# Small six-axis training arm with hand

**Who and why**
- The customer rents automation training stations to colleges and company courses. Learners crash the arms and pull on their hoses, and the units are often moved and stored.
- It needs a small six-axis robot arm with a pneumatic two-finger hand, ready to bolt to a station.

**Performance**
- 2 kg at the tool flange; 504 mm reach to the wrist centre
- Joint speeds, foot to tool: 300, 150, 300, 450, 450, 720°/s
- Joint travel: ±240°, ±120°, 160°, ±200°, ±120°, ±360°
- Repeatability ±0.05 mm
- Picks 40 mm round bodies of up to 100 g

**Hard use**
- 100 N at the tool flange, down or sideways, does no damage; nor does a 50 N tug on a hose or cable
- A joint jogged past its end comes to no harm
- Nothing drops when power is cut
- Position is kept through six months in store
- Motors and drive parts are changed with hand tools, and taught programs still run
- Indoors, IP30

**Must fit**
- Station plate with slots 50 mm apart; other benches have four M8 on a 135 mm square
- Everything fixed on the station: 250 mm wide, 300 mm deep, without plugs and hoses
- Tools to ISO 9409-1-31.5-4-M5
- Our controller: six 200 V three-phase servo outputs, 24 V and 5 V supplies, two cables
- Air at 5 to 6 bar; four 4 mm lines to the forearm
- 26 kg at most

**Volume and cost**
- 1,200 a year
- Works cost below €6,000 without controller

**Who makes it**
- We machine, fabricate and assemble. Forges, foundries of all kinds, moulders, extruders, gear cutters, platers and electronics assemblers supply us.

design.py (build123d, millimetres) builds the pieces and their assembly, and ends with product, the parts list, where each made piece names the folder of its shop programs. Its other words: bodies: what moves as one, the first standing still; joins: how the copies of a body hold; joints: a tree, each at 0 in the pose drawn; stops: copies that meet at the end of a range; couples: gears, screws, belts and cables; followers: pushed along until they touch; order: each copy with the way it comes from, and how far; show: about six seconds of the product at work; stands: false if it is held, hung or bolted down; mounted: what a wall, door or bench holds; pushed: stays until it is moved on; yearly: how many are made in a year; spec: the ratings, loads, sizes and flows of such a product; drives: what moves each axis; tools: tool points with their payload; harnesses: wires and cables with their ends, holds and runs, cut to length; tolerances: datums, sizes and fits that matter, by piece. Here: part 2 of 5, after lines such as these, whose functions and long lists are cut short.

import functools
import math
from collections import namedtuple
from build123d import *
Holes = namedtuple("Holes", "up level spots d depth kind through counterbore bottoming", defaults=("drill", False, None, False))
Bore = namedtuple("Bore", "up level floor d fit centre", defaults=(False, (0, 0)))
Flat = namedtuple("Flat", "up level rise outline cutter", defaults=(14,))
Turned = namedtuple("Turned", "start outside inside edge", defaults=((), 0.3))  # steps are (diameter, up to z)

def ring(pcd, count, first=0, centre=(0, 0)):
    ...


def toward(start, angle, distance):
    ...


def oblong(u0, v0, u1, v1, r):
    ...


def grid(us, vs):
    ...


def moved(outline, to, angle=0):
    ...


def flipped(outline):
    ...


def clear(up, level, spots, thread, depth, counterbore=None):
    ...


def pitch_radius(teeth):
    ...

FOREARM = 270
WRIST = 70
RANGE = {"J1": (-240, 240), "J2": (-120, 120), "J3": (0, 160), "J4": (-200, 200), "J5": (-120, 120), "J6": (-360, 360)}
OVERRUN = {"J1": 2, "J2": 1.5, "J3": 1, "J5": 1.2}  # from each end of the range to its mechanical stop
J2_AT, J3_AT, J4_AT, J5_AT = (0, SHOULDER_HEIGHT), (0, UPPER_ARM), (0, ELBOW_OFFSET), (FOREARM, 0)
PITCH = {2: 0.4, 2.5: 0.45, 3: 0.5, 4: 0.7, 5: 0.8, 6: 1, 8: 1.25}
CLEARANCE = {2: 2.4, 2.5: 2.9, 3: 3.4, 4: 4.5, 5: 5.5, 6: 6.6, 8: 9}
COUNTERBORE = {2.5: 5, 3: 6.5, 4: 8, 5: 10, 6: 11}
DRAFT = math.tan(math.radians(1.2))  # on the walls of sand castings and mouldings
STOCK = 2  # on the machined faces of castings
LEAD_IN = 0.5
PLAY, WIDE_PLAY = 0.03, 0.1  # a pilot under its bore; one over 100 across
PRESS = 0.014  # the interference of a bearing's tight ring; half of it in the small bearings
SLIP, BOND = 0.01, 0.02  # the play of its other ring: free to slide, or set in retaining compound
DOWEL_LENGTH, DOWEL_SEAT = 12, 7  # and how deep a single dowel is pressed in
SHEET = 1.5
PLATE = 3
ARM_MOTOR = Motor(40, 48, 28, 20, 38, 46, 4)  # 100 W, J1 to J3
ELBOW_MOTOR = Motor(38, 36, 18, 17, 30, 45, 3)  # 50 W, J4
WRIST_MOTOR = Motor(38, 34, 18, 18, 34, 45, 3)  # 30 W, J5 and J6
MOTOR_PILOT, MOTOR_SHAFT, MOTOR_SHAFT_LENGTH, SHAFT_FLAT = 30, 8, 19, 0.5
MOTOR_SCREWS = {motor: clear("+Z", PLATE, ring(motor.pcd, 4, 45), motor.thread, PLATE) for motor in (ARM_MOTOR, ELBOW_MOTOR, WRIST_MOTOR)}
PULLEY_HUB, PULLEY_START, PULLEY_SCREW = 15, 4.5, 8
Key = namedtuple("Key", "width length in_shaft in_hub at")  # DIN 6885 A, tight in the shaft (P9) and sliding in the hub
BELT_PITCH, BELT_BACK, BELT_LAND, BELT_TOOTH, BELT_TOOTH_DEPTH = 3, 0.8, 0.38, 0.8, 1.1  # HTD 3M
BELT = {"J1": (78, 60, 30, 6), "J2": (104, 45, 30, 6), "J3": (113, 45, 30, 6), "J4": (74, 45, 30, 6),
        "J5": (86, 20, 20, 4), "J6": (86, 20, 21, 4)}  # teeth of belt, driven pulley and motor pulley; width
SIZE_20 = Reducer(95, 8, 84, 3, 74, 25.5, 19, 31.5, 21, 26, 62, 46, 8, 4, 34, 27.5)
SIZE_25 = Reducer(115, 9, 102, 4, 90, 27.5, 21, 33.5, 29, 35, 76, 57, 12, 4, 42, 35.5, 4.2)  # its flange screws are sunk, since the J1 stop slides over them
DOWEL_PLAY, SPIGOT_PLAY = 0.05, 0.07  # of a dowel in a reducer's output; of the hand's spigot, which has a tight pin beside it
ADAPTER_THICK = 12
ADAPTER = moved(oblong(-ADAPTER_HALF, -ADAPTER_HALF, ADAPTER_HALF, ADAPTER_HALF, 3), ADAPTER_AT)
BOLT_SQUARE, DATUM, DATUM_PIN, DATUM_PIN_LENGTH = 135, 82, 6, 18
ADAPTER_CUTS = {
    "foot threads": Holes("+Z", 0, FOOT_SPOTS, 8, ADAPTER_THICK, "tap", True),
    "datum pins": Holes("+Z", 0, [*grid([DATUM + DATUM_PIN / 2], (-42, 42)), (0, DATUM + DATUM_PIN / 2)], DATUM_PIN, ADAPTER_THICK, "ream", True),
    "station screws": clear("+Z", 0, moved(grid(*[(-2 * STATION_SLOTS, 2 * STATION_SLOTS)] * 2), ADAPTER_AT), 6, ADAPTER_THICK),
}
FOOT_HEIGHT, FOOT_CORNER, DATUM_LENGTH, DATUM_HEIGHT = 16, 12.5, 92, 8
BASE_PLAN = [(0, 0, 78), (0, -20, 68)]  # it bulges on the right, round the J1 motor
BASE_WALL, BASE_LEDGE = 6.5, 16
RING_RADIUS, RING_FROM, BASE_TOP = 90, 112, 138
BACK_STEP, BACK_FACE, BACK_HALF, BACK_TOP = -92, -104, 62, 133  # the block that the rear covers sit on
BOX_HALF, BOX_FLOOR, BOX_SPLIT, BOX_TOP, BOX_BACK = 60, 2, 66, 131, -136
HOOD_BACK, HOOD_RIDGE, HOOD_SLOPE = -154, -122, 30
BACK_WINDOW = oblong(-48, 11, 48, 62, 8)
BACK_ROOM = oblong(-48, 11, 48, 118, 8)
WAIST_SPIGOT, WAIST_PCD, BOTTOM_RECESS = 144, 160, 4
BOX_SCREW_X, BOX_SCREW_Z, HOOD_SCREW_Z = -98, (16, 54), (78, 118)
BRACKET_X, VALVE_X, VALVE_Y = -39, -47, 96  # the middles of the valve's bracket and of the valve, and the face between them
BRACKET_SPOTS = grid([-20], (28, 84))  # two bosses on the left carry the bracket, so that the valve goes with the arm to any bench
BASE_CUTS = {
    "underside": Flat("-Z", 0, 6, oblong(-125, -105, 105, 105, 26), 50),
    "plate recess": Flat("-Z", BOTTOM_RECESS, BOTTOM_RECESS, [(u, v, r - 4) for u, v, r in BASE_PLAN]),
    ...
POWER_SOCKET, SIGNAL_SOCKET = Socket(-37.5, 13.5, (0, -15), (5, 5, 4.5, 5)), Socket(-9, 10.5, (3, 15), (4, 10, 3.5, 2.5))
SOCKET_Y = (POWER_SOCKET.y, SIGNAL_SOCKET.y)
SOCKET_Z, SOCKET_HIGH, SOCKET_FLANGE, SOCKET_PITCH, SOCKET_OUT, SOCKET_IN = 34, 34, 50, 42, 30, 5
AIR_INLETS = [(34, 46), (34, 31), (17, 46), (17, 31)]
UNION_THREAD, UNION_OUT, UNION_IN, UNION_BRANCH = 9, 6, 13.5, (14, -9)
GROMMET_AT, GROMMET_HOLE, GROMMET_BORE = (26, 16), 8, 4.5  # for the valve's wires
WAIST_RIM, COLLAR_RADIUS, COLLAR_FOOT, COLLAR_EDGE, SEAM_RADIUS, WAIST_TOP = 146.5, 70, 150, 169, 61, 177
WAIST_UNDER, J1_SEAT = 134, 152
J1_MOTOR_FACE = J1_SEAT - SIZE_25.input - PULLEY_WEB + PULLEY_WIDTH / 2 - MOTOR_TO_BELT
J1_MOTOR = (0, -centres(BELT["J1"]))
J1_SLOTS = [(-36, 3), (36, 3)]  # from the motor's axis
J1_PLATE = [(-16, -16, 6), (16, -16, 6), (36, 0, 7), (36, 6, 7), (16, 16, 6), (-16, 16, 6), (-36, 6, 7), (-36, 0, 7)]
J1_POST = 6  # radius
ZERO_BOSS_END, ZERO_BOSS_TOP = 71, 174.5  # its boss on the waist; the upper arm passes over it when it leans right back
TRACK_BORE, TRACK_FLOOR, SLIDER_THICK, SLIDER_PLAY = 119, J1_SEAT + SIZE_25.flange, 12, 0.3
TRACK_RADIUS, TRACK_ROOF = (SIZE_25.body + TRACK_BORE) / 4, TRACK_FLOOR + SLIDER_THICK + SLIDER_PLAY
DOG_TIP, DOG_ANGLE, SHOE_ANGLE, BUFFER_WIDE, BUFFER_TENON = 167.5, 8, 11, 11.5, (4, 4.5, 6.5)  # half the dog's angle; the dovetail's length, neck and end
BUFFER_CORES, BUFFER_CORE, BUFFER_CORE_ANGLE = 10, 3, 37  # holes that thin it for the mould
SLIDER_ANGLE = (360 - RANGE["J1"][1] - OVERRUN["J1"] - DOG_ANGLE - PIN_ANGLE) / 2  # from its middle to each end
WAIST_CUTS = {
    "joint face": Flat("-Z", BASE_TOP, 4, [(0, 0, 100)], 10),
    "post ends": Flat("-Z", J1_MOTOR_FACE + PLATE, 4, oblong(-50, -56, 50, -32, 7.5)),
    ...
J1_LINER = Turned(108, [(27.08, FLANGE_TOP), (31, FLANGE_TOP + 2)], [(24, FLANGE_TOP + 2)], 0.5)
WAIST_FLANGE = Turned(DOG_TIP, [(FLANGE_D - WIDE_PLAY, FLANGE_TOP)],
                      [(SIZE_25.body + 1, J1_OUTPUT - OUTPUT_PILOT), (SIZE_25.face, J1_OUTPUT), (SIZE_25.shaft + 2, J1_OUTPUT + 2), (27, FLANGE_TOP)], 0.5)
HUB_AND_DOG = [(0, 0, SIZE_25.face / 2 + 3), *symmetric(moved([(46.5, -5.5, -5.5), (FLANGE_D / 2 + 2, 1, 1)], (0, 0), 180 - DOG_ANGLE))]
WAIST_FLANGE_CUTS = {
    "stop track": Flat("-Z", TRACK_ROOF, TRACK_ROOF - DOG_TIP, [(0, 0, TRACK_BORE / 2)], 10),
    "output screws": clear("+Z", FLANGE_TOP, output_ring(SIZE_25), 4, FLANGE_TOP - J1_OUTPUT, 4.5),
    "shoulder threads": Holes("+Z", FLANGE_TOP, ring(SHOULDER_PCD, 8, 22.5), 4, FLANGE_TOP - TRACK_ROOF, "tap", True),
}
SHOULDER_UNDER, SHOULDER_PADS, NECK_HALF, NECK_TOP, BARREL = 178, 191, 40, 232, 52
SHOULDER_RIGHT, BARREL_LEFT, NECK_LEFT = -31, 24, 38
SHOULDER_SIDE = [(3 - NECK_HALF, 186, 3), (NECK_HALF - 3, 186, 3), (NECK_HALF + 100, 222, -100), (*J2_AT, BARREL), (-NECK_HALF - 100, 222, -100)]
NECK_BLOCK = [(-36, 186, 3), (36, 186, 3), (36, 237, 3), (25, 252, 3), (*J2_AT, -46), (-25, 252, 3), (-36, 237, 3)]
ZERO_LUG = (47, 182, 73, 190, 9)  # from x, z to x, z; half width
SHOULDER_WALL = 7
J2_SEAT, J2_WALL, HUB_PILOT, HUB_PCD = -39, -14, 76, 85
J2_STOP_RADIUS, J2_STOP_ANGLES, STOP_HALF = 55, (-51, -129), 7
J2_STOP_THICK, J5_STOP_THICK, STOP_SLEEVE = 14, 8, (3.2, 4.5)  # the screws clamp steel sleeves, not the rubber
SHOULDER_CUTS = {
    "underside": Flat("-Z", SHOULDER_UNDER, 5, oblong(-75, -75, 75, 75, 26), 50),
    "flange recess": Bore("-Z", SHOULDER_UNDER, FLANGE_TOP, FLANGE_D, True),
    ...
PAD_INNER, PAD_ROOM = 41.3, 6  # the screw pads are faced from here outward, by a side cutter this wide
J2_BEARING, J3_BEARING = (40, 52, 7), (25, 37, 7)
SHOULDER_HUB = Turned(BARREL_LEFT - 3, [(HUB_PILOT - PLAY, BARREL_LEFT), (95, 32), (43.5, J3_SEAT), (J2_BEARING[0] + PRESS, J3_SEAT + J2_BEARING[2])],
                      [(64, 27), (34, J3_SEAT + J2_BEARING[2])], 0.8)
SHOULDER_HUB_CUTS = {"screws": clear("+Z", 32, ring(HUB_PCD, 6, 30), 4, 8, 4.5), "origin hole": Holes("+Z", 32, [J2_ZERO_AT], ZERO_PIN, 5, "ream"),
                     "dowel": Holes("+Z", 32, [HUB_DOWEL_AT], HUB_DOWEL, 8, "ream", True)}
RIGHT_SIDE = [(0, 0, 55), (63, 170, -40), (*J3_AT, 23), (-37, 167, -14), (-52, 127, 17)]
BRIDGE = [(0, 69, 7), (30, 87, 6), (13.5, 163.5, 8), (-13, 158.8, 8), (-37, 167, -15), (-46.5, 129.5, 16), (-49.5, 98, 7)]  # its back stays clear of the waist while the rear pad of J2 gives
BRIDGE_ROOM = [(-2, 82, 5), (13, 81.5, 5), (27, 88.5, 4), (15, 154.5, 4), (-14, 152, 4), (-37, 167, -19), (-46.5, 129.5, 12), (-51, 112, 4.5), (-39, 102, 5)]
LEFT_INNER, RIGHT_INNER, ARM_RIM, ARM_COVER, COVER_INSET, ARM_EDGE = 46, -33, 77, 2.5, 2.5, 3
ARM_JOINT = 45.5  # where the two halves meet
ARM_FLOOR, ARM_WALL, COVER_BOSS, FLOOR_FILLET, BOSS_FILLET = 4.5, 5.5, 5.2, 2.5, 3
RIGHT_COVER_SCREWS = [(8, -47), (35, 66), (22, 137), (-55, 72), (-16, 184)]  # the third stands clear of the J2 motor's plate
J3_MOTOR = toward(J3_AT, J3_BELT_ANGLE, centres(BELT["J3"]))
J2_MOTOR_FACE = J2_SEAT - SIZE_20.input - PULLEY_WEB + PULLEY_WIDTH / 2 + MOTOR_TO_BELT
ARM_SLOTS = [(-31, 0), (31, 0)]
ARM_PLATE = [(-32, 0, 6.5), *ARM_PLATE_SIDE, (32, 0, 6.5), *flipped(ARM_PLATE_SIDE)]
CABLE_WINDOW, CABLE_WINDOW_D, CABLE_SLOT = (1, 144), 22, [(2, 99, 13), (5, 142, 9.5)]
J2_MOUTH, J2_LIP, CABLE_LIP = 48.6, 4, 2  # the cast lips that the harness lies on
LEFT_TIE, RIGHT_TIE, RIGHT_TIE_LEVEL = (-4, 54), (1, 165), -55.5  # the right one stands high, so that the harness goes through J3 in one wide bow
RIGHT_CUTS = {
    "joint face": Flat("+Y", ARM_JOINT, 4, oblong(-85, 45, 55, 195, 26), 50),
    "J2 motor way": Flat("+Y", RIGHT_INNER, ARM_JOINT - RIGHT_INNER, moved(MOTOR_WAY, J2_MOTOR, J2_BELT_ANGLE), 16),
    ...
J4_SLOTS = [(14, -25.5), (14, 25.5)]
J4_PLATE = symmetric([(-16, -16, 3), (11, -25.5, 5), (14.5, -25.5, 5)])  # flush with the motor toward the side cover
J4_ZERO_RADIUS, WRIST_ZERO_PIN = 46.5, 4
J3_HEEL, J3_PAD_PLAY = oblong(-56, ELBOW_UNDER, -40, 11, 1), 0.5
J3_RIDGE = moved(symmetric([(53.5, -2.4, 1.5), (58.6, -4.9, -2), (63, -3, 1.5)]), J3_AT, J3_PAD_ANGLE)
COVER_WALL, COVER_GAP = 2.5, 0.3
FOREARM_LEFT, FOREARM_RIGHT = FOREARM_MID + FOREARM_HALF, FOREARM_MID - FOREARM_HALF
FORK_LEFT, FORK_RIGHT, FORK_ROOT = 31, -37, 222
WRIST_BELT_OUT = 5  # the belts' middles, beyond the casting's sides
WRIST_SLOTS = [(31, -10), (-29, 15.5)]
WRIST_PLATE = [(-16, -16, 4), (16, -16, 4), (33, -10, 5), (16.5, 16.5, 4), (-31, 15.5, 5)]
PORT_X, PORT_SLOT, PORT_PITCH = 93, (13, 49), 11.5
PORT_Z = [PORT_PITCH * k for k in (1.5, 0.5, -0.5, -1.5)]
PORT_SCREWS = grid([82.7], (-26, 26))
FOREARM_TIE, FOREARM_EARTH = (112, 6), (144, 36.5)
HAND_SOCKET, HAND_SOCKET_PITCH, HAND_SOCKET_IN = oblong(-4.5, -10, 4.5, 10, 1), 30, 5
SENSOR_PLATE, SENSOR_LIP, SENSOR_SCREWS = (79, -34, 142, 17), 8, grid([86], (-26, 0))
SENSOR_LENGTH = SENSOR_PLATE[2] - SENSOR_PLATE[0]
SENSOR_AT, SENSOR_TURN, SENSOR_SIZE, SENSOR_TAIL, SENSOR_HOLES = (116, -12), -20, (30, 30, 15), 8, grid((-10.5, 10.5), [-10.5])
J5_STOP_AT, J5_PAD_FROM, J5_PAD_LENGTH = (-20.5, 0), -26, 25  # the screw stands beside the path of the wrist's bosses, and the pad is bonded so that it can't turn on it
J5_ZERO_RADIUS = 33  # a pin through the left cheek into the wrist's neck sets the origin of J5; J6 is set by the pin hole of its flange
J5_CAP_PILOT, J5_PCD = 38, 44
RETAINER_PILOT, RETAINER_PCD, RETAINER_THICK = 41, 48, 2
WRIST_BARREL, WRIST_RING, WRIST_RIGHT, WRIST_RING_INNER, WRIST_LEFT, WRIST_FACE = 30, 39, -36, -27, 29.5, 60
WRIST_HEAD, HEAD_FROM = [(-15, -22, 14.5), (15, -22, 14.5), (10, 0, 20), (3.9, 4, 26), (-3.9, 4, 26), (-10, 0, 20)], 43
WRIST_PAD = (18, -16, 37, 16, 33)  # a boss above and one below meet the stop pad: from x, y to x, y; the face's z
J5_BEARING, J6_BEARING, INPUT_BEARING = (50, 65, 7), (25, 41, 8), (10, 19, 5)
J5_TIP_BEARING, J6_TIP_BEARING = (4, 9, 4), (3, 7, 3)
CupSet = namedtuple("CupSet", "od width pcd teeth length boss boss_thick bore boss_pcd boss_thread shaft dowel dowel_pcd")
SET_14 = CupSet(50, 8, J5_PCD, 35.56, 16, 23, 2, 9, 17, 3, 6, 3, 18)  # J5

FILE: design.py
SET_11 = CupSet(40, 5, 35, 27.94, 22.2, 17.5, 2.3, 7, 12.5, 2.5, 5, 2, 14)  # J6
J5_OUTPUT = FORK_RIGHT + SET_14.length
J6_BEARING_AT, J6_OUTPUT, J6_HUB = 50, 47, 3.6
NIP, J6_SHOULDER = 0.1, 29  # clamp disc and nose plate stand this far off their mates, so that their screws clamp the J6 bearing's rings
J5_DOWEL_LENGTH = 8
J6_SPLINE_AT = J6_OUTPUT - SET_11.length
J6_BARREL, J6_SCREW_PCD = 45, 54
CUP_DOWELS = {gear: ring(gear.dowel_pcd, 2, 30) for gear in (SET_14, SET_11)}
MITRE_BACKLASH, CAM_WIDTH = 0.08, 5
MITRE_MODULE, MITRE_TEETH, MITRE_FACE, MITRE_BACK, MITRE_HUB, MITRE_SCREW = 0.8, 20, 3.5, 14.5, 12, 11.8
TRUNNION_SEAT, TRUNNION_PILOT, TRUNNION_PCD = 24, 24, 31.5
WRIST_CUTS = {
    "ring face": Flat("-Y", WRIST_RIGHT, 4, oblong(-52, -52, 52, 52, 26), 50),
    "bearing seat": Bore("-Y", WRIST_RIGHT, WRIST_RIGHT + J5_BEARING[2], J5_BEARING[1] - PRESS, True),
    "bearing relief": Bore("-Y", WRIST_RIGHT + J5_BEARING[2], WRIST_RIGHT + J5_BEARING[2] + 0.8, 60),
    "cup room": Bore("-Y", WRIST_RIGHT + J5_BEARING[2] + 0.8, J5_OUTPUT, 38),
    "tip bearing seat": Bore("-Y", J5_OUTPUT, J5_OUTPUT + 2, J5_TIP_BEARING[1] - PRESS / 2, True),
    "tip relief": Bore("-Y", J5_OUTPUT + 2, J5_OUTPUT + 3, 7.5),
    "flexspline threads": Holes("-Y", J5_OUTPUT, ring(SET_14.boss_pcd, 6), 3, 7, "tap"),
    "flexspline dowels": Holes("-Y", J5_OUTPUT, flipped(CUP_DOWELS[SET_14]), SET_14.dowel, J5_DOWEL_LENGTH - SET_14.boss_thick, "ream"),
    "left face": Flat("+Y", WRIST_LEFT, 4, [(0, 0, 34), (HEAD_FROM + 8, 0, 20)]),
    "trunnion recess": Bore("+Y", WRIST_LEFT, TRUNNION_SEAT, 37),
    "gear room": Bore("+Y", TRUNNION_SEAT, -10, TRUNNION_PILOT, True),
    "trunnion threads": Holes("+Y", TRUNNION_SEAT, ring(TRUNNION_PCD, 4, 45), 2, 6, "tap"),
    "origin hole": Holes("+Y", WRIST_LEFT, [(J5_ZERO_RADIUS, 0)], WRIST_ZERO_PIN, 6, "ream"),
    "front face": Flat("+X", WRIST_FACE, 4, oblong(-45, -50, 45, 45, 26), 50),
    "barrel seat": Bore("+X", WRIST_FACE, J6_BEARING_AT - SHEET, J6_BARREL, True),
    "spline seat": Bore("+X", J6_BEARING_AT - SHEET, J6_SPLINE_AT, SET_11.od, True),
    "cup relief": Bore("+X", J6_SPLINE_AT, J6_SPLINE_AT - 1, 30),
    "input bearing seat": Bore("+X", J6_SPLINE_AT - 1, MITRE_BACK, INPUT_BEARING[1] + BOND, True),
    "gear way": Bore("+X", MITRE_BACK, 6, 17.6),
    "spline threads": Holes("+X", J6_SPLINE_AT, ring(SET_11.pcd, 6, 30), 2.5, 6, "tap"),
    "housing threads": Holes("+X", WRIST_FACE, ring(J6_SCREW_PCD, 4, 45), 2.5, 7, "tap"),
    "pad": Flat("+Z", WRIST_PAD[4], 3, oblong(12, -22, 43, 22, 7.5)),
    "pad threads": Holes("+Z", WRIST_PAD[4], grid((22.5, 32.5), (-12, 12)), 3, 6, "tap"),
    "grease seat": Bore("+Z", WRIST_PAD[4], WRIST_BARREL - 1.5, 7.5, False, (4, -6)),
    "grease hole": Holes("+Z", WRIST_BARREL - 1.5, [(4, -6)], 2.5, 19, "drill", True),
    "grease thread": Holes("+Z", WRIST_BARREL - 1.5, [(4, -6)], 3, 7, "tap"),
}
SMALL_PULLEY, SMALL_PULLEY_WIDTH = 2 * (pitch_radius(BELT["J5"][1]) - BELT_LAND), 5
J5_PULLEY_END = WRIST_BELT_OUT - FOREARM_RIGHT + SMALL_PULLEY_WIDTH / 2
J6_PULLEY_END = WRIST_BELT_OUT + FOREARM_LEFT + SMALL_PULLEY_WIDTH / 2
# The wrist's turned pieces have z from the wrist centre outward
J5_INPUT_BEARING_AT, J5_SET_SCREW, J6_SET_SCREW = 37.5, 27, J6_SPLINE_AT - J6_HUB / 2
J5_SHAFT = Turned(-J5_OUTPUT - 2, [(J5_TIP_BEARING[0] - SLIP, 2 - J5_OUTPUT), (SET_14.shaft, J5_INPUT_BEARING_AT), (INPUT_BEARING[0] + PRESS / 2, J5_INPUT_BEARING_AT + INPUT_BEARING[2]),
                                   (12, J5_PULLEY_END - SMALL_PULLEY_WIDTH), (SMALL_PULLEY, J5_PULLEY_END)])
J5_CAP = Turned(35.6, [(J5_CAP_PILOT - PLAY, -FOREARM_RIGHT), (52, 44)], [(INPUT_BEARING[1] + BOND, J5_INPUT_BEARING_AT + INPUT_BEARING[2]), (16.5, 44)])
J5_CAP_CUTS = {"screws": clear("+Z", 44, ring(J5_PCD, 6), 3, 2)}
CROSS_SHAFT = Turned(6.5, [(SET_11.shaft, MITRE_BACK), (INPUT_BEARING[0] + PRESS / 2, FOREARM_LEFT), (12, J6_PULLEY_END - SMALL_PULLEY_WIDTH), (SMALL_PULLEY, J6_PULLEY_END)])
TRUNNION = Turned(MITRE_BACK, [(TRUNNION_PILOT - PLAY, TRUNNION_SEAT), (36, 27), (27.4, FORK_LEFT), (J3_BEARING[0] - SLIP, FOREARM_LEFT)],
                  [(INPUT_BEARING[1] + BOND, MITRE_BACK + INPUT_BEARING[2]), (16.5, FOREARM_LEFT - INPUT_BEARING[2]), (INPUT_BEARING[1] + BOND, FOREARM_LEFT)])
TRUNNION_CUTS = {"screws": clear("+Z", 27, ring(TRUNNION_PCD, 4, 45), 2, 3)}
# The retainer holds the trunnion's bearing. Two of its screws, turned into the jacking threads, draw both off and bare the trunnion's screws
RETAINER_FACE = FOREARM_LEFT + RETAINER_THICK
RETAINER = Turned(FORK_LEFT, [(RETAINER_PILOT - PLAY, FOREARM_LEFT), (55, RETAINER_FACE)], [(J3_BEARING[1] - PRESS, FOREARM_LEFT), (33.5, RETAINER_FACE)])
RETAINER_CUTS = {"screws": clear("+Z", RETAINER_FACE, ring(RETAINER_PCD, 3), 3, RETAINER_THICK),
                 "jacking threads": Holes("+Z", RETAINER_FACE, ring(RETAINER_PCD, 2, 90), 3, RETAINER_THICK, "tap", True)}
J6_SHAFT = Turned(6.5, [(SET_11.shaft, MITRE_BACK), (INPUT_BEARING[0] + PRESS / 2, MITRE_BACK + INPUT_BEARING[2]), (12, J6_SPLINE_AT - J6_HUB), (SET_11.shaft, J6_BEARING_AT),
                        (J6_TIP_BEARING[0] - SLIP, J6_BEARING_AT + J6_TIP_BEARING[2])])
FLAT_LENGTH, J5_KEY = 3.5, Key(2, 6, 1.2, 1, 33)
J5_SHAFT_FLATS, CROSS_SHAFT_FLATS, J6_SHAFT_FLATS = [(J5_SET_SCREW, SET_14.shaft)], [(MITRE_SCREW, SET_11.shaft)], [(MITRE_SCREW, SET_11.shaft), (J6_SET_SCREW + 0.3, SET_11.shaft)]
# The clamp disc centres the flexspline: its pilot enters the cup, and its spigot the bore of the J6 bearing
CLAMP_END = J6_BEARING_AT + J6_TIP_BEARING[2]
CLAMP_DISC = Turned(J6_OUTPUT - 2, [(SET_11.bore - SLIP, J6_OUTPUT), (SET_11.boss, J6_OUTPUT + 1), (J6_SHOULDER, J6_BEARING_AT), (J6_BEARING[0] - SLIP, CLAMP_END)],
                    [(5.5, J6_BEARING_AT), (J6_TIP_BEARING[1] - PRESS / 2, CLAMP_END)], 0.2)
CLAMP_DISC_CUTS = {"screws": clear("+Z", CLAMP_END, ring(SET_11.boss_pcd, 6), SET_11.boss_thread, CLAMP_END - J6_OUTPUT),
                   "dowels": Holes("+Z", CLAMP_END, CUP_DOWELS[SET_11], SET_11.dowel, CLAMP_END - J6_OUTPUT, "ream", True)}
TOOL_PCD, TOOL_SPIGOT, TOOL_RECESS, TOOL_PIN = 31.5, 40, 20, 5  # ISO 9409-1-31.5-4-M5
TOOL_BACK, TOOL_BACK_AT, TOOL_BACK_GAP = 38, 59.6, 0.4  # a step behind the head keeps the tool threads blind, so that nothing passes the seal
TOOL_FLANGE = Turned(CLAMP_END + NIP, [(J6_BEARING[0] - SLIP, J6_BEARING_AT + J6_BEARING[2]), (J6_SHOULDER, TOOL_BACK_AT), (TOOL_BACK, 61.5), (TOOL_SPIGOT, WRIST)],
                     [(6, CLAMP_END + 1.5), (0, WRIST - 5), (TOOL_RECESS, WRIST)], 0.2)
TOOL_FLANGE_CUTS = {
    "tool threads": Holes("+Z", WRIST, ring(TOOL_PCD, 4, 45), 5, 8, "tap", bottoming=True),
    "pin hole": Holes("+Z", WRIST, ring(TOOL_PCD, 1, 90), TOOL_PIN, DOWEL_LENGTH / 2, "ream"),
    "flexspline threads": Holes("-Z", TOOL_FLANGE.start, ring(SET_11.boss_pcd, 6), SET_11.boss_thread, 5, "tap"),
    "flexspline dowels": Holes("-Z", TOOL_FLANGE.start, CUP_DOWELS[SET_11], SET_11.dowel, TOOL_FLANGE.inside[1][1] - TOOL_FLANGE.start, "ream", True),
}
SEAL, SEAL_AT, NOSE_FACE, NOSE_SCREW_SEAT = (40, 47, 4), 61, 65, 62.5
SEAL_SQUEEZE = 0.15  # of its 1 mm lip and rim
NOSE_PLATE = Turned(J6_BEARING_AT + 0.3, [(J6_BARREL - PLAY, WRIST_FACE + NIP), (84, NOSE_FACE)],
                    [(J6_BEARING[1] + SLIP, J6_BEARING_AT + J6_BEARING[2]), (36, TOOL_BACK_AT - TOOL_BACK_GAP), (TOOL_BACK + 2 * TOOL_BACK_GAP, SEAL_AT), (SEAL[1], NOSE_FACE)])
NOSE_PLATE_CUTS = {"outline": Flat("+Z", WRIST_FACE - 0.5, 6, [(0, 0, 56)], 10),
                   **{f"screw notch {k + 1}": Flat("+Z", NOSE_SCREW_SEAT, NOSE_FACE - NOSE_SCREW_SEAT, moved([(J6_SCREW_PCD / 2, 0, 2.6), (46, 0, 2.6)], (0, 0), 45 + 90 * k), 5) for k in range(4)},
                   "screws": clear("+Z", NOSE_SCREW_SEAT, ring(J6_SCREW_PCD, 4, 45), 2.5, NOSE_SCREW_SEAT - WRIST_FACE)}

# ---------------------------------------------------------------- hand; z from the tool flange outward, x the way the jaws open
HAND_ADAPTER_LENGTH, HAND_SCREW_SEAT, TONGUE = 32, 7, (35, 8, 10)
HAND_ADAPTER = Turned(-3, [(TOOL_RECESS - SPIGOT_PLAY, 0), (TOOL_SPIGOT, HAND_ADAPTER_LENGTH + TONGUE[2])], (), 0.5)
GRIPPER_SCREWS = grid((-13, 13), [HAND_ADAPTER_LENGTH + TONGUE[2] / 2])
HAND_ADAPTER_CUTS = {
    "tongue": Flat("+Z", HAND_ADAPTER_LENGTH, TONGUE[2], [(0, 0, 34)]),
    **{f"screw slot {k + 1}": Flat("+Z", HAND_SCREW_SEAT, HAND_ADAPTER_LENGTH - HAND_SCREW_SEAT, moved([(TOOL_PCD / 2, 0, 4.75), (26, 0, 4.75)], (0, 0), 45 + 90 * k), 8) for k in range(4)},
    "screws": clear("+Z", HAND_SCREW_SEAT, ring(TOOL_PCD, 4, 45), 5, HAND_SCREW_SEAT),
    "pin hole": Holes("-Z", 0, ring(TOOL_PCD, 1, 90), TOOL_PIN, DOWEL_LENGTH / 2 + 1, "ream"),
    "gripper threads": Holes("+Y", TONGUE[1] / 2, GRIPPER_SCREWS, 3, TONGUE[1], "tap", True),
}
GRIPPER_WIDE, GRIPPER_THICK, GRIPPER_GUIDE, GRIPPER_END = 46, 22, 68, 88
SWITCH_GROOVE, SWITCH_GROOVE_AT = 4.2, (GRIPPER_WIDE / 2 - 1.5, -5)  # for a proximity switch, in each side
GUIDE_THREADS, GUIDE_GRIP = Holes("+Z", GRIPPER_GUIDE, [(-12, 8), (12, -8)], 2.5, 7), 5
JAW_FACE, JAW_THICK, JAW_WIDE, JAW_END, JAW_STROKE = 19, 5, 10, 116, (-2, 3)
JAW_SCREWS = grid([0], (98, 110))
RACK_AT, RACK_THICK, RACK_END = 81, 6, -9
FINGER_FROM, FINGER_TO, LIGHT_GUIDE_AT = 90, 119, (19, -49)
WORKPIECE, FIBRE_HEAD = 40, (4, 7, 6)  # the cylinder body that the hollow grips; the fibre head's thread, its length, and the hexagon's
FINGER_PLAN = [(4, 44, 1), (4, 42.5, 1), (-1.5, 38, -6), (4, 33.5, 1), (4, -12, 1), (0, -33, -WORKPIECE / 2), (11, -54, 1), (JAW_FACE + JAW_THICK, -54, 1), (JAW_FACE + JAW_THICK, -13, 1), (JAW_FACE + 5.5, -6, -5.5),
               (JAW_FACE - 1, 14, 1), (14.5, 33, -5.5), (8, 44, 1)]
FINGER_CUTS = {"slope": Flat("+X", 2.7, JAW_FACE, [(14, 82, 8), (56, 82, 8), (56, 103, 8)], 10),
               "jaw threads": Holes("+X", JAW_FACE, JAW_SCREWS, 3, 7, "tap"),
               "insert thread": Holes("+X", JAW_FACE, [(14, 114)], 3, 10, "tap", False, (COUNTERBORE[3], 3.2)),  # its screw takes a jaw insert for other workpieces
               "light guide hole": Holes("-Z", FINGER_FROM, [LIGHT_GUIDE_AT], 3.3, FINGER_TO - FINGER_FROM, "drill", True),
               "light guide thread": Holes("-Z", FINGER_FROM, [LIGHT_GUIDE_AT], FIBRE_HEAD[0], FIBRE_HEAD[1] + 2, "tap")}
GRIPPER_PORTS, FITTING_LENGTH = Holes("+X", GRIPPER_WIDE / 2, grid([3], (44, 60)), 3, 4), 11
TIE_MOUNT, TIE_FOOT, SPACER_THREAD = (12, 7, 6.5), 2, 5

# ---------------------------------------------------------------- the gripper's valve; it stands upright, with a pilot cap, a coil and a plug at each end
BRACKET_WIDE, BRACKET_LOW, BRACKET_HIGH = 54, 20, 92  # its width, and the heights of its lower and upper edge
VALVE_WIDE, VALVE_THICK, VALVE_LONG, VALVE_Z = 30, 12, 40, 60
VALVE_SCREWS = grid([-9], (-14.5, 14.5))
VALVE_FIELD, VALVE_FIELD_AT, VALVE_FIELD_DEPTH = (15, 32), 4, 0.5  # the sunk field of its type plate
VALVE_PORT, VALVE_PORT_PITCH, VALVE_STUD = 7, 1, 5  # M7 ports, and the length of the fittings' threads
VALVE_FRONT = Holes("+X", VALVE_WIDE / 2, grid((-12, 0, 12), [VALVE_THICK / 2]), VALVE_PORT, VALVE_STUD + 1)  # exhaust, supply, exhaust
VALVE_REAR = Holes("-X", -VALVE_WIDE / 2, grid((-7, 7), [VALVE_THICK / 2]), VALVE_PORT, VALVE_STUD + 1)  # to open and to close the gripper
PILOT_CAP, PILOT_POST, OVERRIDE, OVERRIDE_AT = 4, (9, 19), 6, 13  # the cap's plate; width and height of the post that holds the manual override
COIL_SIZE, COIL_X = (20, 10, 17), 5
COIL_PLUG, COIL_PLUG_NOSE, COIL_PLUG_GRIP = 7, (5.5, 9), 5  # its height; its cable nose; under its screw
COIL_THREAD = Holes("+Z", COIL_SIZE[2], [(3, 0)], 2, 5)
SILENCER, SILENCER_LENGTH, FITTING_HEXAGON = 8, 15, (9, 3.5)
SUPPLY_TUBE, SUPPLY_ELBOW, SUPPLY_ELBOW_HEIGHT, SUPPLY_ELBOW_LENGTH, SUPPLY_TURN = 6, 10, 13, 19, 55
THROTTLE, THROTTLE_HEIGHT, THROTTLE_SWIVEL, THROTTLE_TILT = 10, 13, (0, -11, 7), 45  # the flow controls set the speed of the jaws

# ---------------------------------------------------------------- threads of bought units
MOTOR_THREADS = {motor: Holes("+Z", 0, cut.spots, motor.thread, 6.5) for motor, cut in MOTOR_SCREWS.items()}
PULLEY_THREAD = Holes("+X", PULLEY_HUB / 2, [(0, PULLEY_SCREW)], 3, 4.5)
MITRE_THREAD = Holes("+X", MITRE_HUB / 2, [(0, MITRE_SCREW)], 3, 4.5)
GENERATOR_THREAD = {SET_14: Holes("+X", 5.5, [(0, -FORK_RIGHT - J5_SET_SCREW)], 2, 3.5), SET_11: Holes("+X", 6.25, [(0, -J6_HUB / 2)], 2, 4.5)}
J5_SPLINE_THREADS = Holes("-Z", 0, ring(J5_PCD, 6), 3, SET_14.width)
SOCKET_THREADS = Holes("+Z", -SHEET, grid([0], (-SOCKET_PITCH / 2, SOCKET_PITCH / 2)), 3, SOCKET_IN - SHEET)

# ---------------------------------------------------------------- sheet pieces
Panel = namedtuple("Panel", "outline holes bends", defaults=((), ()))  # an outline, or plain corners; holes are outlines
Bend = namedtuple("Bend", "at out width angle panel")  # the middle of the edge, the way out of it, and what lies beyond: u along the edge, v away from it
BEND = 2 * SHEET  # what a square bend takes of an outside size: the inner radius is one thickness
SLOT_TRAVEL, J4_SLOT_TRAVEL = 4, 2  # of a motor, to tension its belt; the slots of J4 end before its motor meets the side cover


def holes(spots, d):
    return [[(*spot, d / 2)] for spot in spots]


def corners(u0, v0, u1, v1):
    return [(u0, v0), (u1, v0), (u1, v1), (u0, v1)]


def motor_plate(outline, slots, motor, along, travel=SLOT_TRAVEL):
    ends = [[(*toward(spot, along, way * travel / 2), CLEARANCE[motor.thread] / 2) for way in (-1, 1)] for spot in slots]
    return Panel(outline, holes([(0, 0)], MOTOR_PILOT + 0.3) + holes(MOTOR_SCREWS[motor].spots, MOTOR_SCREWS[motor].d) + ends)


J1_MOTOR_PLATE, ARM_MOTOR_PLATE = motor_plate(J1_PLATE, J1_SLOTS, ARM_MOTOR, 90), motor_plate(ARM_PLATE, ARM_SLOTS, ARM_MOTOR, 0)
J4_MOTOR_PLATE, WRIST_MOTOR_PLATE = motor_plate(J4_PLATE, J4_SLOTS, ELBOW_MOTOR, 0, J4_SLOT_TRAVEL), motor_plate(WRIST_PLATE, WRIST_SLOTS, WRIST_MOTOR, 0)
J2_STOP_PAD = oblong(-6, -STOP_HALF, 6, STOP_HALF, 2)
J5_STOP_ANGLE = math.radians(RANGE["J5"][1] + OVERRUN["J5"])
J5_ROOF = [(x, ((FOREARM - FORK_ROOT - x) * math.sin(J5_STOP_ANGLE) - WRIST_PAD[4] - 1) / -math.cos(J5_STOP_ANGLE), 1) for x in (J5_STOP_THICK - 1, 4.3)]
J5_PAD_HALF = J5_ROOF[1][1] + 1.2
J5_STOP_PAD = [(-2, 1 - J5_PAD_HALF, 1), *flipped(J5_ROOF), *J5_ROOF, (-2, J5_PAD_HALF - 1, 1)]  # the wrist's bosses meet its two slopes flat
J5_PAD_CUTS = {"sleeve hole": Holes("+X", J5_STOP_THICK, [(0, J5_STOP_AT[0] - J5_PAD_FROM)], STOP_SLEEVE[1], J5_STOP_THICK, "drill", True)}
J5_SPACER = Panel([(0, 0, 27.5)], holes([(0, 0)], SET_14.od + 0.2))  # ground to take out the wrist's end play between the cheeks
THRUST_RING = Panel([(0, 0, J6_BARREL / 2 - 0.2)], holes([(0, 0)], 36.5))
BASE_TIE = (-42, 8)
BOTTOM_PLATE = Panel([(u, v, r - 4.5) for u, v, r in BASE_PLAN], holes(BASE_CUTS["plate threads"].spots, CLEARANCE[3]))
UNION_PLATE = Panel(oblong(79, -30, 101, 30, 2), holes(PORT_SCREWS, CLEARANCE[3]) + holes(grid([PORT_X], PORT_Z), UNION_THREAD + 0.2))
HAND_SOCKET_SCREWS = grid([PORT_X], (-HAND_SOCKET_PITCH / 2, HAND_SOCKET_PITCH / 2))
SOCKET_PLATE = Panel([(81, -28, 2), (99, -28, 2), (*FOREARM_TIE, 8), (99, 28, 2), (81, 28, 2)],
                     holes(PORT_SCREWS, CLEARANCE[3]) + [[(PORT_X + u, v, r + 0.2) for u, v, r in HAND_SOCKET]])
SENSOR_BRACKET = Panel(corners(*SENSOR_PLATE), holes(SENSOR_SCREWS, CLEARANCE[4]) + holes(moved(SENSOR_HOLES, SENSOR_AT, SENSOR_TURN), CLEARANCE[3]),
                       [Bend(((SENSOR_PLATE[0] + SENSOR_PLATE[2]) / 2, SENSOR_PLATE[3]), 90, SENSOR_LENGTH, 90, Panel(corners(-SENSOR_LENGTH / 2, 0, SENSOR_LENGTH / 2, SENSOR_LIP - BEND)))])
VALVE_BRACKET = Panel(oblong(BRACKET_X - BRACKET_WIDE / 2, BRACKET_LOW, BRACKET_X + BRACKET_WIDE / 2, BRACKET_HIGH, 3), holes(BRACKET_SPOTS, CLEARANCE[4]))
VALVE_THREADS = Holes("+Y", VALVE_Y, moved(VALVE_SCREWS, (VALVE_X, VALVE_Z)), 3, PLATE, "tap", True)

# The connector box and the battery cover are drawn from their rear walls: u to the robot's left, v up
BOX_WIDE = 2 * (BOX_HALF - BEND)
BOX_LOW, BOX_HIGH = BOX_FLOOR + BEND, BOX_SPLIT - COVER_GAP - BEND
HOOD_RUN = HOOD_RIDGE - HOOD_BACK
HOOD_EAVE = BOX_TOP - HOOD_RUN * math.tan(math.radians(HOOD_SLOPE))
EAVE_BEND, RIDGE_BEND = (BEND * math.tan(math.radians(a / 2)) for a in (90 - HOOD_SLOPE, HOOD_SLOPE))
SOCKET_SCREWS = grid(SOCKET_Y, (SOCKET_Z - SOCKET_PITCH / 2, SOCKET_Z + SOCKET_PITCH / 2))


def socket_shell(socket, grow=0):
    return oblong(-socket.half - grow, -SOCKET_HIGH / 2 - grow, socket.half + grow, SOCKET_HIGH / 2 + grow, 3.5 + grow)


def box_sides(back, low, high, side, screws):
    """Both side walls, from their corners as (x, z) of the base."""
    middle = (low + high) / 2
    return [Bend((way * BOX_WIDE / 2, middle), 90 - 90 * way, high - low, 90,
                 Panel([(way * (middle - z), x - back - BEND) for x, z in [(back + BEND, high), (back + BEND, low), *side]],
                       holes([(way * (middle - z), BOX_SCREW_X - back - BEND) for z in screws], CLEARANCE[3] + 0.2))) for way in (1, -1)]


def strip(length, *bends):
    return Panel(corners(-BOX_WIDE / 2, 0, BOX_WIDE / 2, length), (), [Bend((0, length), 90, BOX_WIDE, angle, panel) for angle, panel in bends])


BOX_FRONT = BACK_STEP - COVER_GAP
BOX_EAR = BOX_BACK + SHEET  # the side walls reach back to here, and shut the corners under the battery cover (IP30)
CONNECTOR_BOX = Panel(corners(-BOX_WIDE / 2, BOX_LOW, BOX_WIDE / 2, BOX_HIGH),
                      [moved(socket_shell(socket, 0.3), (socket.y, SOCKET_Z)) for socket in (POWER_SOCKET, SIGNAL_SOCKET)]
                      + holes(SOCKET_SCREWS, CLEARANCE[3]) + holes(AIR_INLETS, UNION_THREAD + 0.2) + holes([GROMMET_AT], GROMMET_HOLE),
                      [Bend((0, BOX_HIGH), 90, BOX_WIDE, -90, strip(BOX_BACK - HOOD_BACK - SHEET)),
                       Bend((0, BOX_LOW), -90, BOX_WIDE, 90, strip(BACK_FACE - COVER_GAP - BOX_BACK - BEND)),
                       *box_sides(BOX_BACK, BOX_LOW, BOX_HIGH, [(BOX_BACK + 5, BOX_FLOOR), (BOX_FRONT, BOX_FLOOR), (BOX_FRONT, BOX_HIGH + BEND), (BOX_EAR, BOX_HIGH + BEND)], BOX_SCREW_Z)])
BATTERY_COVER = Panel(corners(-BOX_WIDE / 2, BOX_SPLIT, BOX_WIDE / 2, HOOD_EAVE - EAVE_BEND), (),
                      [Bend((0, HOOD_EAVE - EAVE_BEND), 90, BOX_WIDE, 90 - HOOD_SLOPE,
                            strip(HOOD_RUN / math.cos(math.radians(HOOD_SLOPE)) - EAVE_BEND - RIDGE_BEND, (HOOD_SLOPE, strip(BOX_FRONT - HOOD_RIDGE - RIDGE_BEND)))),
                       *box_sides(HOOD_BACK, BOX_SPLIT, HOOD_EAVE - EAVE_BEND, [(BOX_FRONT, BOX_SPLIT), (BOX_FRONT, BOX_TOP), (HOOD_RIDGE, BOX_TOP), (HOOD_BACK + 5, HOOD_EAVE + 2.9)], HOOD_SCREW_Z)])


# ---------------------------------------------------------------- modelling helpers
WAY = {"X": Vector(1, 0, 0), "Y": Vector(0, 1, 0), "Z": Vector(0, 0, 1)}
ACROSS = {"X": "YZ", "Y": "XZ", "Z": "XY"}
ON = (Align.CENTER, Align.CENTER, Align.MIN)
UNDER = (Align.CENTER, Align.CENTER, Align.MAX)


def sense(up):
    return -1 if up[0] == "-" else 1


def level_plane(axis, level):
    """A sketch plane across the axis, whose own x and y are the other two coordinates."""
    u, v = (WAY[a] for a in ACROSS[axis])
    return Plane(WAY[axis] * level, u, u.cross(v))


def seat(up, level, spot=(0, 0), turn=0):
    """A place on a face: z along the way the face looks, x turned from the face's first coordinate toward its second."""
    u, v = (WAY[a] for a in ACROSS[up[1]])
    a = math.radians(turn)
    return Plane(WAY[up[1]] * level + u * spot[0] + v * spot[1], u * math.cos(a) + v * math.sin(a), WAY[up[1]] * sense(up)).location


def over(link, cut, grip=0):
    """The places of heads or fittings that stand a grip above a set of holes, or in their counterbores."""
    sunk = cut.counterbore[1] if cut.counterbore else 0
    return [link * seat(cut.up, cut.level, spot) * Pos(0, 0, grip - sunk) for spot in cut.spots]


def arcs(outline, grow=0, least=0.5):
    """The corners of an outline grown all round: centre, signed radius, and the angles of the outward normal where each begins and ends."""
    normals = [math.degrees(math.atan2(b[1] - a[1], b[0] - a[0]) - math.acos((a[2] - b[2]) / math.dist(a[:2], b[:2]))) for a, b in zip(outline, outline[1:] + outline[:1])]
    corners = []
    for k, (u, v, r) in enumerate(outline):
        sweep = (normals[k] - normals[k - 1]) % 360 if r > 0 else -((normals[k - 1] - normals[k]) % 360)
        radius = max(r + grow, min(r, least)) if r > 0 else min(r + grow, max(r, -least))
        centre = (u, v) if radius == r + grow else toward((u, v), normals[k - 1] + sweep / 2, (r + grow - radius) / math.cos(math.radians(sweep / 2)))
        corners.append((centre, radius, normals[k - 1], normals[k - 1] + sweep))
    return corners

def contour(axis, level, outline, grow=0):
    at = level_plane(axis, level).from_local_coords
    if len(outline) == 1:
        return Wire.make_circle(outline[0][2] + grow, Plane(seat("+" + axis, level, outline[0])))
    corners = [[at(toward(centre, a, r)) for a in (a0, (a0 + a1) / 2, a1)] for centre, r, a0, a1 in arcs(outline, grow)]
    return Wire([edge for p, q in zip(corners, corners[1:] + corners[:1]) for edge in (Edge.make_three_point_arc(*p), Edge.make_line(p[2], q[0]))])


def prism(axis, outline, start, end, grow=0):
    return Solid.extrude(Face(contour(axis, start, outline, grow)), WAY[axis] * (end - start))


def lofted(axis, outline, *levels):
    """The outline lofted through (level, growth) pairs."""
    return Solid.make_loft([contour(axis, level, outline, grow) for level, grow in levels], ruled=True)


def drafted(axis, outline, root, tip, grow=0):
    """A boss, or a pocket, that has the outline at its tip and widens toward its root."""
    return lofted(axis, outline, (root, grow + DRAFT * abs(tip - root)), (tip, grow))


def parted(axis, outline, start, parting, end, grow=0, draft=DRAFT):
    """A body with draft both ways from its parting; it has the outline at the farther end."""
    most = grow + draft * max(parting - start, end - parting)
    return lofted(axis, outline, (start, most - draft * (parting - start)), (parting, most), (end, most - draft * (end - parting)))


def rounded(solid, axis, level, radius):
    """The solid with the edges of its face at that level rounded."""
    face = min(solid.faces().filter_by(getattr(Axis, axis)), key=lambda f: abs(f.center().dot(WAY[axis]) - level))
    return solid.fillet(radius, face.edges())


def spun(section, place=Location()):
    """A section of (radius, z) points revolved about the place's z."""
    return Solid.revolve(Face(Wire.make_polygon([(r, 0, z) for r, z in section])), 360, Axis.Z).moved(place)


def tube(inner, outer, start, end, place=Location()):
    return spun([(inner / 2, start), (outer / 2, start), (outer / 2, end), (inner / 2, end)], place)


def disc(spot, radius):
    return [(*spot, radius)]


def half_section(piece):
    """(radius, z) round a turned piece, with a lead-in chamfer on every outside corner."""
    def steps(sizes):
        return [(d / 2, z) for (d, to), start in zip(sizes, [piece.start] + [to for _, to in sizes]) for z in (start, to)]

    corners = steps(piece.outside) + steps(piece.inside or [(0, piece.outside[-1][1])])[::-1]
    section = []
    for a, b, c in zip(corners[-1:] + corners, corners, corners[1:] + corners[:1]):
        if b[0] and (b[0] - a[0]) * (c[1] - b[1]) > (b[1] - a[1]) * (c[0] - b[0]):
            edge = min(piece.edge, 0.4 * math.dist(a, b), 0.4 * math.dist(b, c))
            section += [tuple(p + (q - p) * edge / math.dist(b, far) for p, q in zip(b, far)) for far in (a, c)]
        else:
            section.append(b)
    return section


def hole_section(holes):
    """(radius, z) of what drill, tap and counterbore take away, from the face down."""
    r, depth = holes.d / 2, holes.depth + holes.through
    mouth = [(holes.counterbore[0] / 2, 0), (holes.counterbore[0] / 2, -holes.counterbore[1]), (r, -holes.counterbore[1])] if holes.counterbore else [(r, 0)]
    if holes.through or holes.kind == "drill":
        return [(0, 0), *mouth, (r, -depth), (0, -depth)]
    pilot, deeper = pilot_drill(holes)
    return [(0, 0), *mouth, (r, -depth), (pilot / 2, -depth), (pilot / 2, -depth - deeper), (0, -depth - deeper)]


def pilot_drill(holes):
    """The drill before a tap or reamer, and how much deeper it goes; a bottoming tap follows a flat-ended drill."""
    return (holes.d - PITCH[holes.d], (1.75 if holes.bottoming else 3) * PITCH[holes.d]) if holes.kind == "tap" else (holes.d - (0.2 if holes.d < 13 else 0.25), 1)


def removed(cut):
    """The solids that one machined feature takes away."""
    way = sense(cut.up)
    if isinstance(cut, Holes):
        return [spun(hole_section(cut), seat(cut.up, cut.level, spot)) for spot in cut.spots]
    if isinstance(cut, Flat):
        return [prism(cut.up[1], cut.outline, cut.level, cut.level + way * cut.rise)]
    r, depth = cut.d / 2, way * (cut.level - cut.floor)
    mouth = [(r + LEAD_IN, 0), (r, -LEAD_IN)] if cut.fit else [(r, 0)]
    return [spun([(0, 0), *mouth, (r, -depth), (0, -depth)], seat(cut.up, cut.level, cut.centre))]


def machine(cuts, **islands):
    """Cuts the features from the part being built; an island is an outline that the feature of that name leaves standing."""
    for name, cut in cuts.items():
        solids, island = removed(cut), islands.get(name.replace(" ", "_"))
        if island:
            solids = [solids[0].cut(removed(cut._replace(outline=island))[0])]
        add(solids, mode=Mode.SUBTRACT)


# ---------------------------------------------------------------- base and waist
def make_adapter_plate():
    with BuildPart() as plate:
        add(prism("Z", ADAPTER, -ADAPTER_THICK, 0))
        machine(ADAPTER_CUTS)
    return plate.part


@functools.cache
def base_skin():
    """Drum, ring, foot and rear block as cast, parted on y = 0."""
    low, high, corner = -2 * STOCK - 1, BASE_TOP + 2 * STOCK + 1, BOLT_SQUARE / 2
    foot_plan = [(x, y, FOOT_CORNER) for x, y in ((corner, -corner), (corner + 1.5, 0), (corner, corner), (-corner, corner), (-corner - 1.5, 0), (-corner, -corner))]
    with BuildPart() as skin:
        add(prism("Z", foot_plan, low, 2 * FOOT_HEIGHT))
        add(parted("Y", oblong(-100, -20, 100, FOOT_HEIGHT + 1.5, 2), -DATUM, 0, DATUM), mode=Mode.INTERSECT)
        add(prism("Z", BASE_PLAN, low, RING_FROM + 4))
        add(spun([(0, RING_FROM - 4), (74, RING_FROM - 4), (RING_RADIUS - 1, RING_FROM), (RING_RADIUS, RING_FROM + 1), (RING_RADIUS, high), (0, high)]))
        add(parted("Y", oblong(BACK_FACE - 6, low - 4, -45, BACK_TOP, 3), -BACK_HALF + 12, 0, BACK_HALF - 12))
        add(parted("Y", oblong(BACK_FACE - 6, low - 4, BACK_STEP + 7, BACK_TOP + 1, 2), -BACK_HALF, 0, BACK_HALF))  # flange of the rear covers
        add(parted("Y", oblong(70, low - 4, DATUM + 1.5, DATUM_HEIGHT, 1), -DATUM_LENGTH / 2 - 4, 0, DATUM_LENGTH / 2 + 4))
        add(drafted("Y", oblong(-DATUM_LENGTH / 2, low - 4, DATUM_LENGTH / 2, DATUM_HEIGHT, 1), 70, DATUM + STOCK))
        add(parted("Y", oblong(BACK_FACE - STOCK, -STOCK, 100, BASE_TOP + STOCK, 1), -RING_RADIUS - 1, 0, RING_RADIUS + 1), mode=Mode.INTERSECT)
        add([drafted("Y", disc(spot, 7), 72, VALVE_Y - PLATE + STOCK) for spot in BRACKET_SPOTS])  # bosses of the valve's bracket
    return skin.part


@functools.cache
def base_room():
    """The core: open below, above and through the rear window."""
    mouth = WAIST_SPIGOT / 2 - STOCK
    with BuildPart() as room:
        add(rounded(rounded(prism("Z", BASE_PLAN, 13, RING_FROM + 6, -BASE_WALL), "Z", 13, 3), "Z", RING_FROM + 6, 3))
        add(prism("Z", BASE_PLAN, -10, 20, -BASE_LEDGE))
        add(tube(0, 2 * mouth, RING_FROM - 10, BASE_TOP + 10))
        add(prism("X", BACK_ROOM, BACK_FACE + 6, -30, -4))
        add(prism("X", BACK_WINDOW, BACK_FACE - 10, -60, -4))
    return room.part


def make_base_housing():
    with BuildPart() as base:
        add(base_skin())
        add(base_room(), mode=Mode.SUBTRACT)
        machine(BASE_CUTS)
    return base.part


@functools.cache
def waist_casting():
    """Parted at the underside of its flange."""
    under, bore, recess = BASE_TOP - STOCK, SIZE_25.body / 2 - STOCK, SIZE_25.od / 2 - STOCK
    with BuildPart() as casting:
        with BuildSketch(Plane.XZ) as section:
            Polygon((bore, under), (bore + 0.1, WAIST_UNDER), (WAIST_SPIGOT / 2 + STOCK, WAIST_UNDER), (WAIST_SPIGOT / 2 + STOCK + 1, under), (RING_RADIUS + 0.1, under),
                    (RING_RADIUS - 0.2, WAIST_RIM), (COLLAR_RADIUS + 0.5, COLLAR_FOOT), (COLLAR_RADIUS, COLLAR_EDGE), (SEAM_RADIUS, WAIST_TOP), (recess + 0.6, WAIST_TOP),
                    (recess, J1_SEAT + STOCK), (bore + 0.5, J1_SEAT + STOCK), align=None)
            fillet([v for v in section.vertices() if round(v.Y, 1) in (WAIST_RIM, COLLAR_FOOT, COLLAR_EDGE)], 2.5)
        revolve(axis=Axis.Z)
        add(drafted("Z", oblong(SEAM_RADIUS - 1, -7, ZERO_BOSS_END, 7, 2), WAIST_RIM, ZERO_BOSS_TOP))
        for spot in moved(J1_SLOTS, J1_MOTOR):
            add(drafted("Z", disc(spot, J1_POST), under, J1_MOTOR_FACE + PLATE - STOCK))
    return casting.part


WAIST_ISLAND = disc((0, 0), (WAIST_SPIGOT - WIDE_PLAY) / 2)


def make_waist_housing():
    with BuildPart() as waist:
        add(waist_casting())
        machine(WAIST_CUTS, joint_face=WAIST_ISLAND)
    return waist.part


def turned(piece, cuts=None):
    with BuildPart() as part:
        with BuildSketch(Plane.XZ):
            Polygon(*half_section(piece), align=None)
        revolve(axis=Axis.Z)
        machine(cuts or {})
    return part.part


def make_waist_flange():
    with BuildPart() as flange:
        add(turned(WAIST_FLANGE))
        machine(WAIST_FLANGE_CUTS, stop_track=HUB_AND_DOG)
    return flange.part


def track_sector(wide, angle):
    """A length of the J1 stop's track, an angle to each side of x."""
    with BuildSketch() as sector:
        Circle(TRACK_RADIUS + wide / 2)
        Circle(TRACK_RADIUS - wide / 2, mode=Mode.SUBTRACT)
        Polygon((0, 0), *[toward((0, 0), a, TRACK_BORE) for a in (-angle, 0, angle)], align=None, mode=Mode.INTERSECT)
    return sector.sketch


def buffer_tenon(angle):
    long, neck, wide = BUFFER_TENON
    half = [(neck / 2, -1), (neck / 2, 0.8), (wide / 2, long - 0.8), (wide / 2, long)]
    return moved(half + [(-u, v) for u, v in reversed(half)], toward((0, 0), angle, TRACK_RADIUS), angle)


def make_j1_stop_shoe():
    with BuildPart() as shoe:
        with BuildSketch() as plan:
            add(track_sector((TRACK_BORE - SIZE_25.body) / 2 - 2 * SLIDER_PLAY, SHOE_ANGLE / 2))
            fillet(plan.vertices(), 0.5)
            Polygon(*buffer_tenon(-SHOE_ANGLE / 2), align=None, mode=Mode.SUBTRACT)
        extrude(amount=SLIDER_THICK)
    return shoe.part


def make_j1_stop_buffer():
    """Parted on z = 0; it is narrower than its track, to have room to bulge."""
    with BuildPart() as buffer:
        with BuildSketch():
            add(track_sector(BUFFER_WIDE, SLIDER_ANGLE - SHOE_ANGLE))
            Polygon(*buffer_tenon(SLIDER_ANGLE - SHOE_ANGLE), align=None)
            mirror(about=Plane.XZ)
        extrude(amount=SLIDER_THICK / 2, taper=1)
        with PolarLocations(TRACK_RADIUS, BUFFER_CORES, -BUFFER_CORE_ANGLE, 2 * BUFFER_CORE_ANGLE, endpoint=True):
            Cone(BUFFER_CORE / 2, BUFFER_CORE / 2 + DRAFT * SLIDER_THICK / 2, SLIDER_THICK / 2, align=ON, mode=Mode.SUBTRACT)
        mirror(about=Plane.XY)
    return buffer.part


def make_j1_liner():
    return turned(J1_LINER)


# ---------------------------------------------------------------- shoulder
@functools.cache
def shoulder_skin():
    """Parted on y = 0."""
    under, pads = SHOULDER_UNDER - STOCK, SHOULDER_PADS + 1.5
    x0, z0, x1, z1, half = ZERO_LUG
    with BuildPart() as skin:
        add(spun([(0, under - 3), (SEAM_RADIUS, under - 3), (SEAM_RADIUS, SHOULDER_UNDER + 2), (SEAM_RADIUS - 5, 185), (0, 189)]))
        add(parted("Y", oblong(-70, under, 70, 200, 1), -SEAM_RADIUS - 1, 0, SEAM_RADIUS + 1), mode=Mode.INTERSECT)
        add(rounded(parted("Y", SHOULDER_SIDE, SHOULDER_RIGHT, 0, BARREL_LEFT + STOCK), "Y", SHOULDER_RIGHT, 2.5))
        add(rounded(drafted("Y", NECK_BLOCK, 5, NECK_LEFT), "Y", NECK_LEFT, 2.5))
        add(parted("Y", oblong(-50.5, 182, 50.5, pads, 2), -25, 0, 25))  # screw pads, front and rear
        add(parted("Y", oblong(-24.5, 182, 24.5, pads, 2), -50.5, 0, 50.5))  # and at the sides
        add(parted("Y", oblong(x0, z0, x1, z1, 2), -half, 0, half, draft=3 * DRAFT))
    return skin.part


@functools.cache
def shoulder_room():
    """The core: up the neck from J1, and out through the left side at J2."""
    with BuildPart() as room:
        add(prism("Y", SHOULDER_SIDE, J2_WALL + STOCK, BARREL_LEFT - 10, -SHOULDER_WALL))
        add(prism("Z", oblong(-31, -24, 31, 27, 8), 192, NECK_TOP - 2))
        add(tube(0, HUB_PILOT - 2 * STOCK, 0, BARREL_LEFT + 10, seat("+Y", 0, J2_AT)))
        add(tube(0, 27, SHOULDER_UNDER - 10, 200))
    return room.part


def make_shoulder():
    with BuildPart() as shoulder:
        add(shoulder_skin())
        add(shoulder_room(), mode=Mode.SUBTRACT)
        with BuildSketch(Plane.XY.offset(SHOULDER_PADS)):
            Rectangle(160, 160)
            Rectangle(2 * PAD_INNER, 2 * PAD_INNER, mode=Mode.SUBTRACT)
        extrude(amount=PAD_ROOM, mode=Mode.SUBTRACT)
        machine(SHOULDER_CUTS)
    return shoulder.part


def make_shoulder_hub():
    return turned(SHOULDER_HUB, SHOULDER_HUB_CUTS)


# ---------------------------------------------------------------- upper arm
def cheek(side, inner, way, screws):
    """One side of the upper arm as cast: a tray that opens outward, with a rounded rim, its stock, and the bosses of its cover."""
    rim, floor, top = way * ARM_RIM, inner + way * ARM_FLOOR, way * (ARM_RIM + STOCK)
    with BuildPart() as room:
        add(drafted("Y", side, top + way, floor, -ARM_WALL - 0.5))
        add([drafted("Y", disc(spot, COVER_BOSS), floor - way, top + 2 * way) for spot in screws], mode=Mode.SUBTRACT)
        fillet([edge for edge in room.edges(Select.NEW) if edge.bounding_box().size.Y > ARM_FLOOR], BOSS_FILLET)
    with BuildPart() as tray:
        add(rounded(drafted("Y", side, inner, rim + way, -0.3), "Y", rim + way, ARM_EDGE))
        add(drafted("Y", side, rim - way * 3, top, -1.5))
        add(rounded(room.solid(), "Y", floor, FLOOR_FILLET), mode=Mode.SUBTRACT)
    return tray.part


def cable_way(outline, inner, floor, lip):
    """An opening through a cheek, with a rounded lip toward its floor."""
    wall = prism("Y", outline, inner, floor, 3 * lip).cut(drafted("Y", outline, floor, inner)).solid()
    return prism("Y", outline, inner, floor, 1.5 * lip).cut(rounded(wall, "Y", floor, lip))


def j3_ridge():
    return drafted("Y", J3_RIDGE, RIGHT_INNER, ARM_JOINT - J3_PAD_PLAY)


@functools.cache
def right_arm_casting():
    """The driven side of J2 with the bridge, parted on its inner face."""
    floor, end, round_recess = RIGHT_INNER - ARM_FLOOR, ARM_JOINT + STOCK, RIGHT_CUTS["flange recess"].d / 2 + ARM_FLOOR
    with BuildPart() as bridge:
        add(lofted("Y", BRIDGE, (RIGHT_INNER, 1), (end, -0.6)))
        add(lofted("Y", BRIDGE_ROOM, (RIGHT_INNER, -1.6), (end, 0)), mode=Mode.SUBTRACT)
    with BuildPart() as casting:
        add(cheek(RIGHT_SIDE, RIGHT_INNER, -1, RIGHT_COVER_SCREWS))
        add(drafted("Y", [(0, 0, 51), (38, 28, 8), (0, 0, round_recess), (-45, 20, 8)], floor + 1, J2_SEAT - 11))  # seat of the reducer
        add(drafted("Y", disc(J3_AT, 21), floor + 1, RIGHT_INNER - 11))  # seat of the elbow's bearing
        add(cable_way(disc(CABLE_WINDOW, CABLE_WINDOW_D / 2 + 0.2), RIGHT_INNER, floor, CABLE_LIP), mode=Mode.SUBTRACT)
        add([drafted("Y", disc(spot, 6), RIGHT_INNER, J2_MOTOR_FACE - STOCK) for spot in RIGHT_CUTS["plate threads"].spots])
        add(drafted("Y", disc(RIGHT_TIE, 8), floor + 1, RIGHT_TIE_LEVEL))
        for spot, d, to in (((0, 0), SIZE_20.body - 2 * STOCK, -52), (J3_AT, 30, -45), (J3_MOTOR, ARM_MOTOR.cap + 5, floor - 1), (CABLE_WINDOW, CABLE_WINDOW_D, J2_MOTOR_FACE - STOCK)):
            add(drafted("Y", disc(spot, d / 2), to, RIGHT_INNER), mode=Mode.SUBTRACT)
        add(bridge.part)
        add(j3_ridge())
    return casting.part


def make_upper_arm_right():
    with BuildPart() as arm:
        add(right_arm_casting())
        machine(RIGHT_CUTS)
    return arm.part
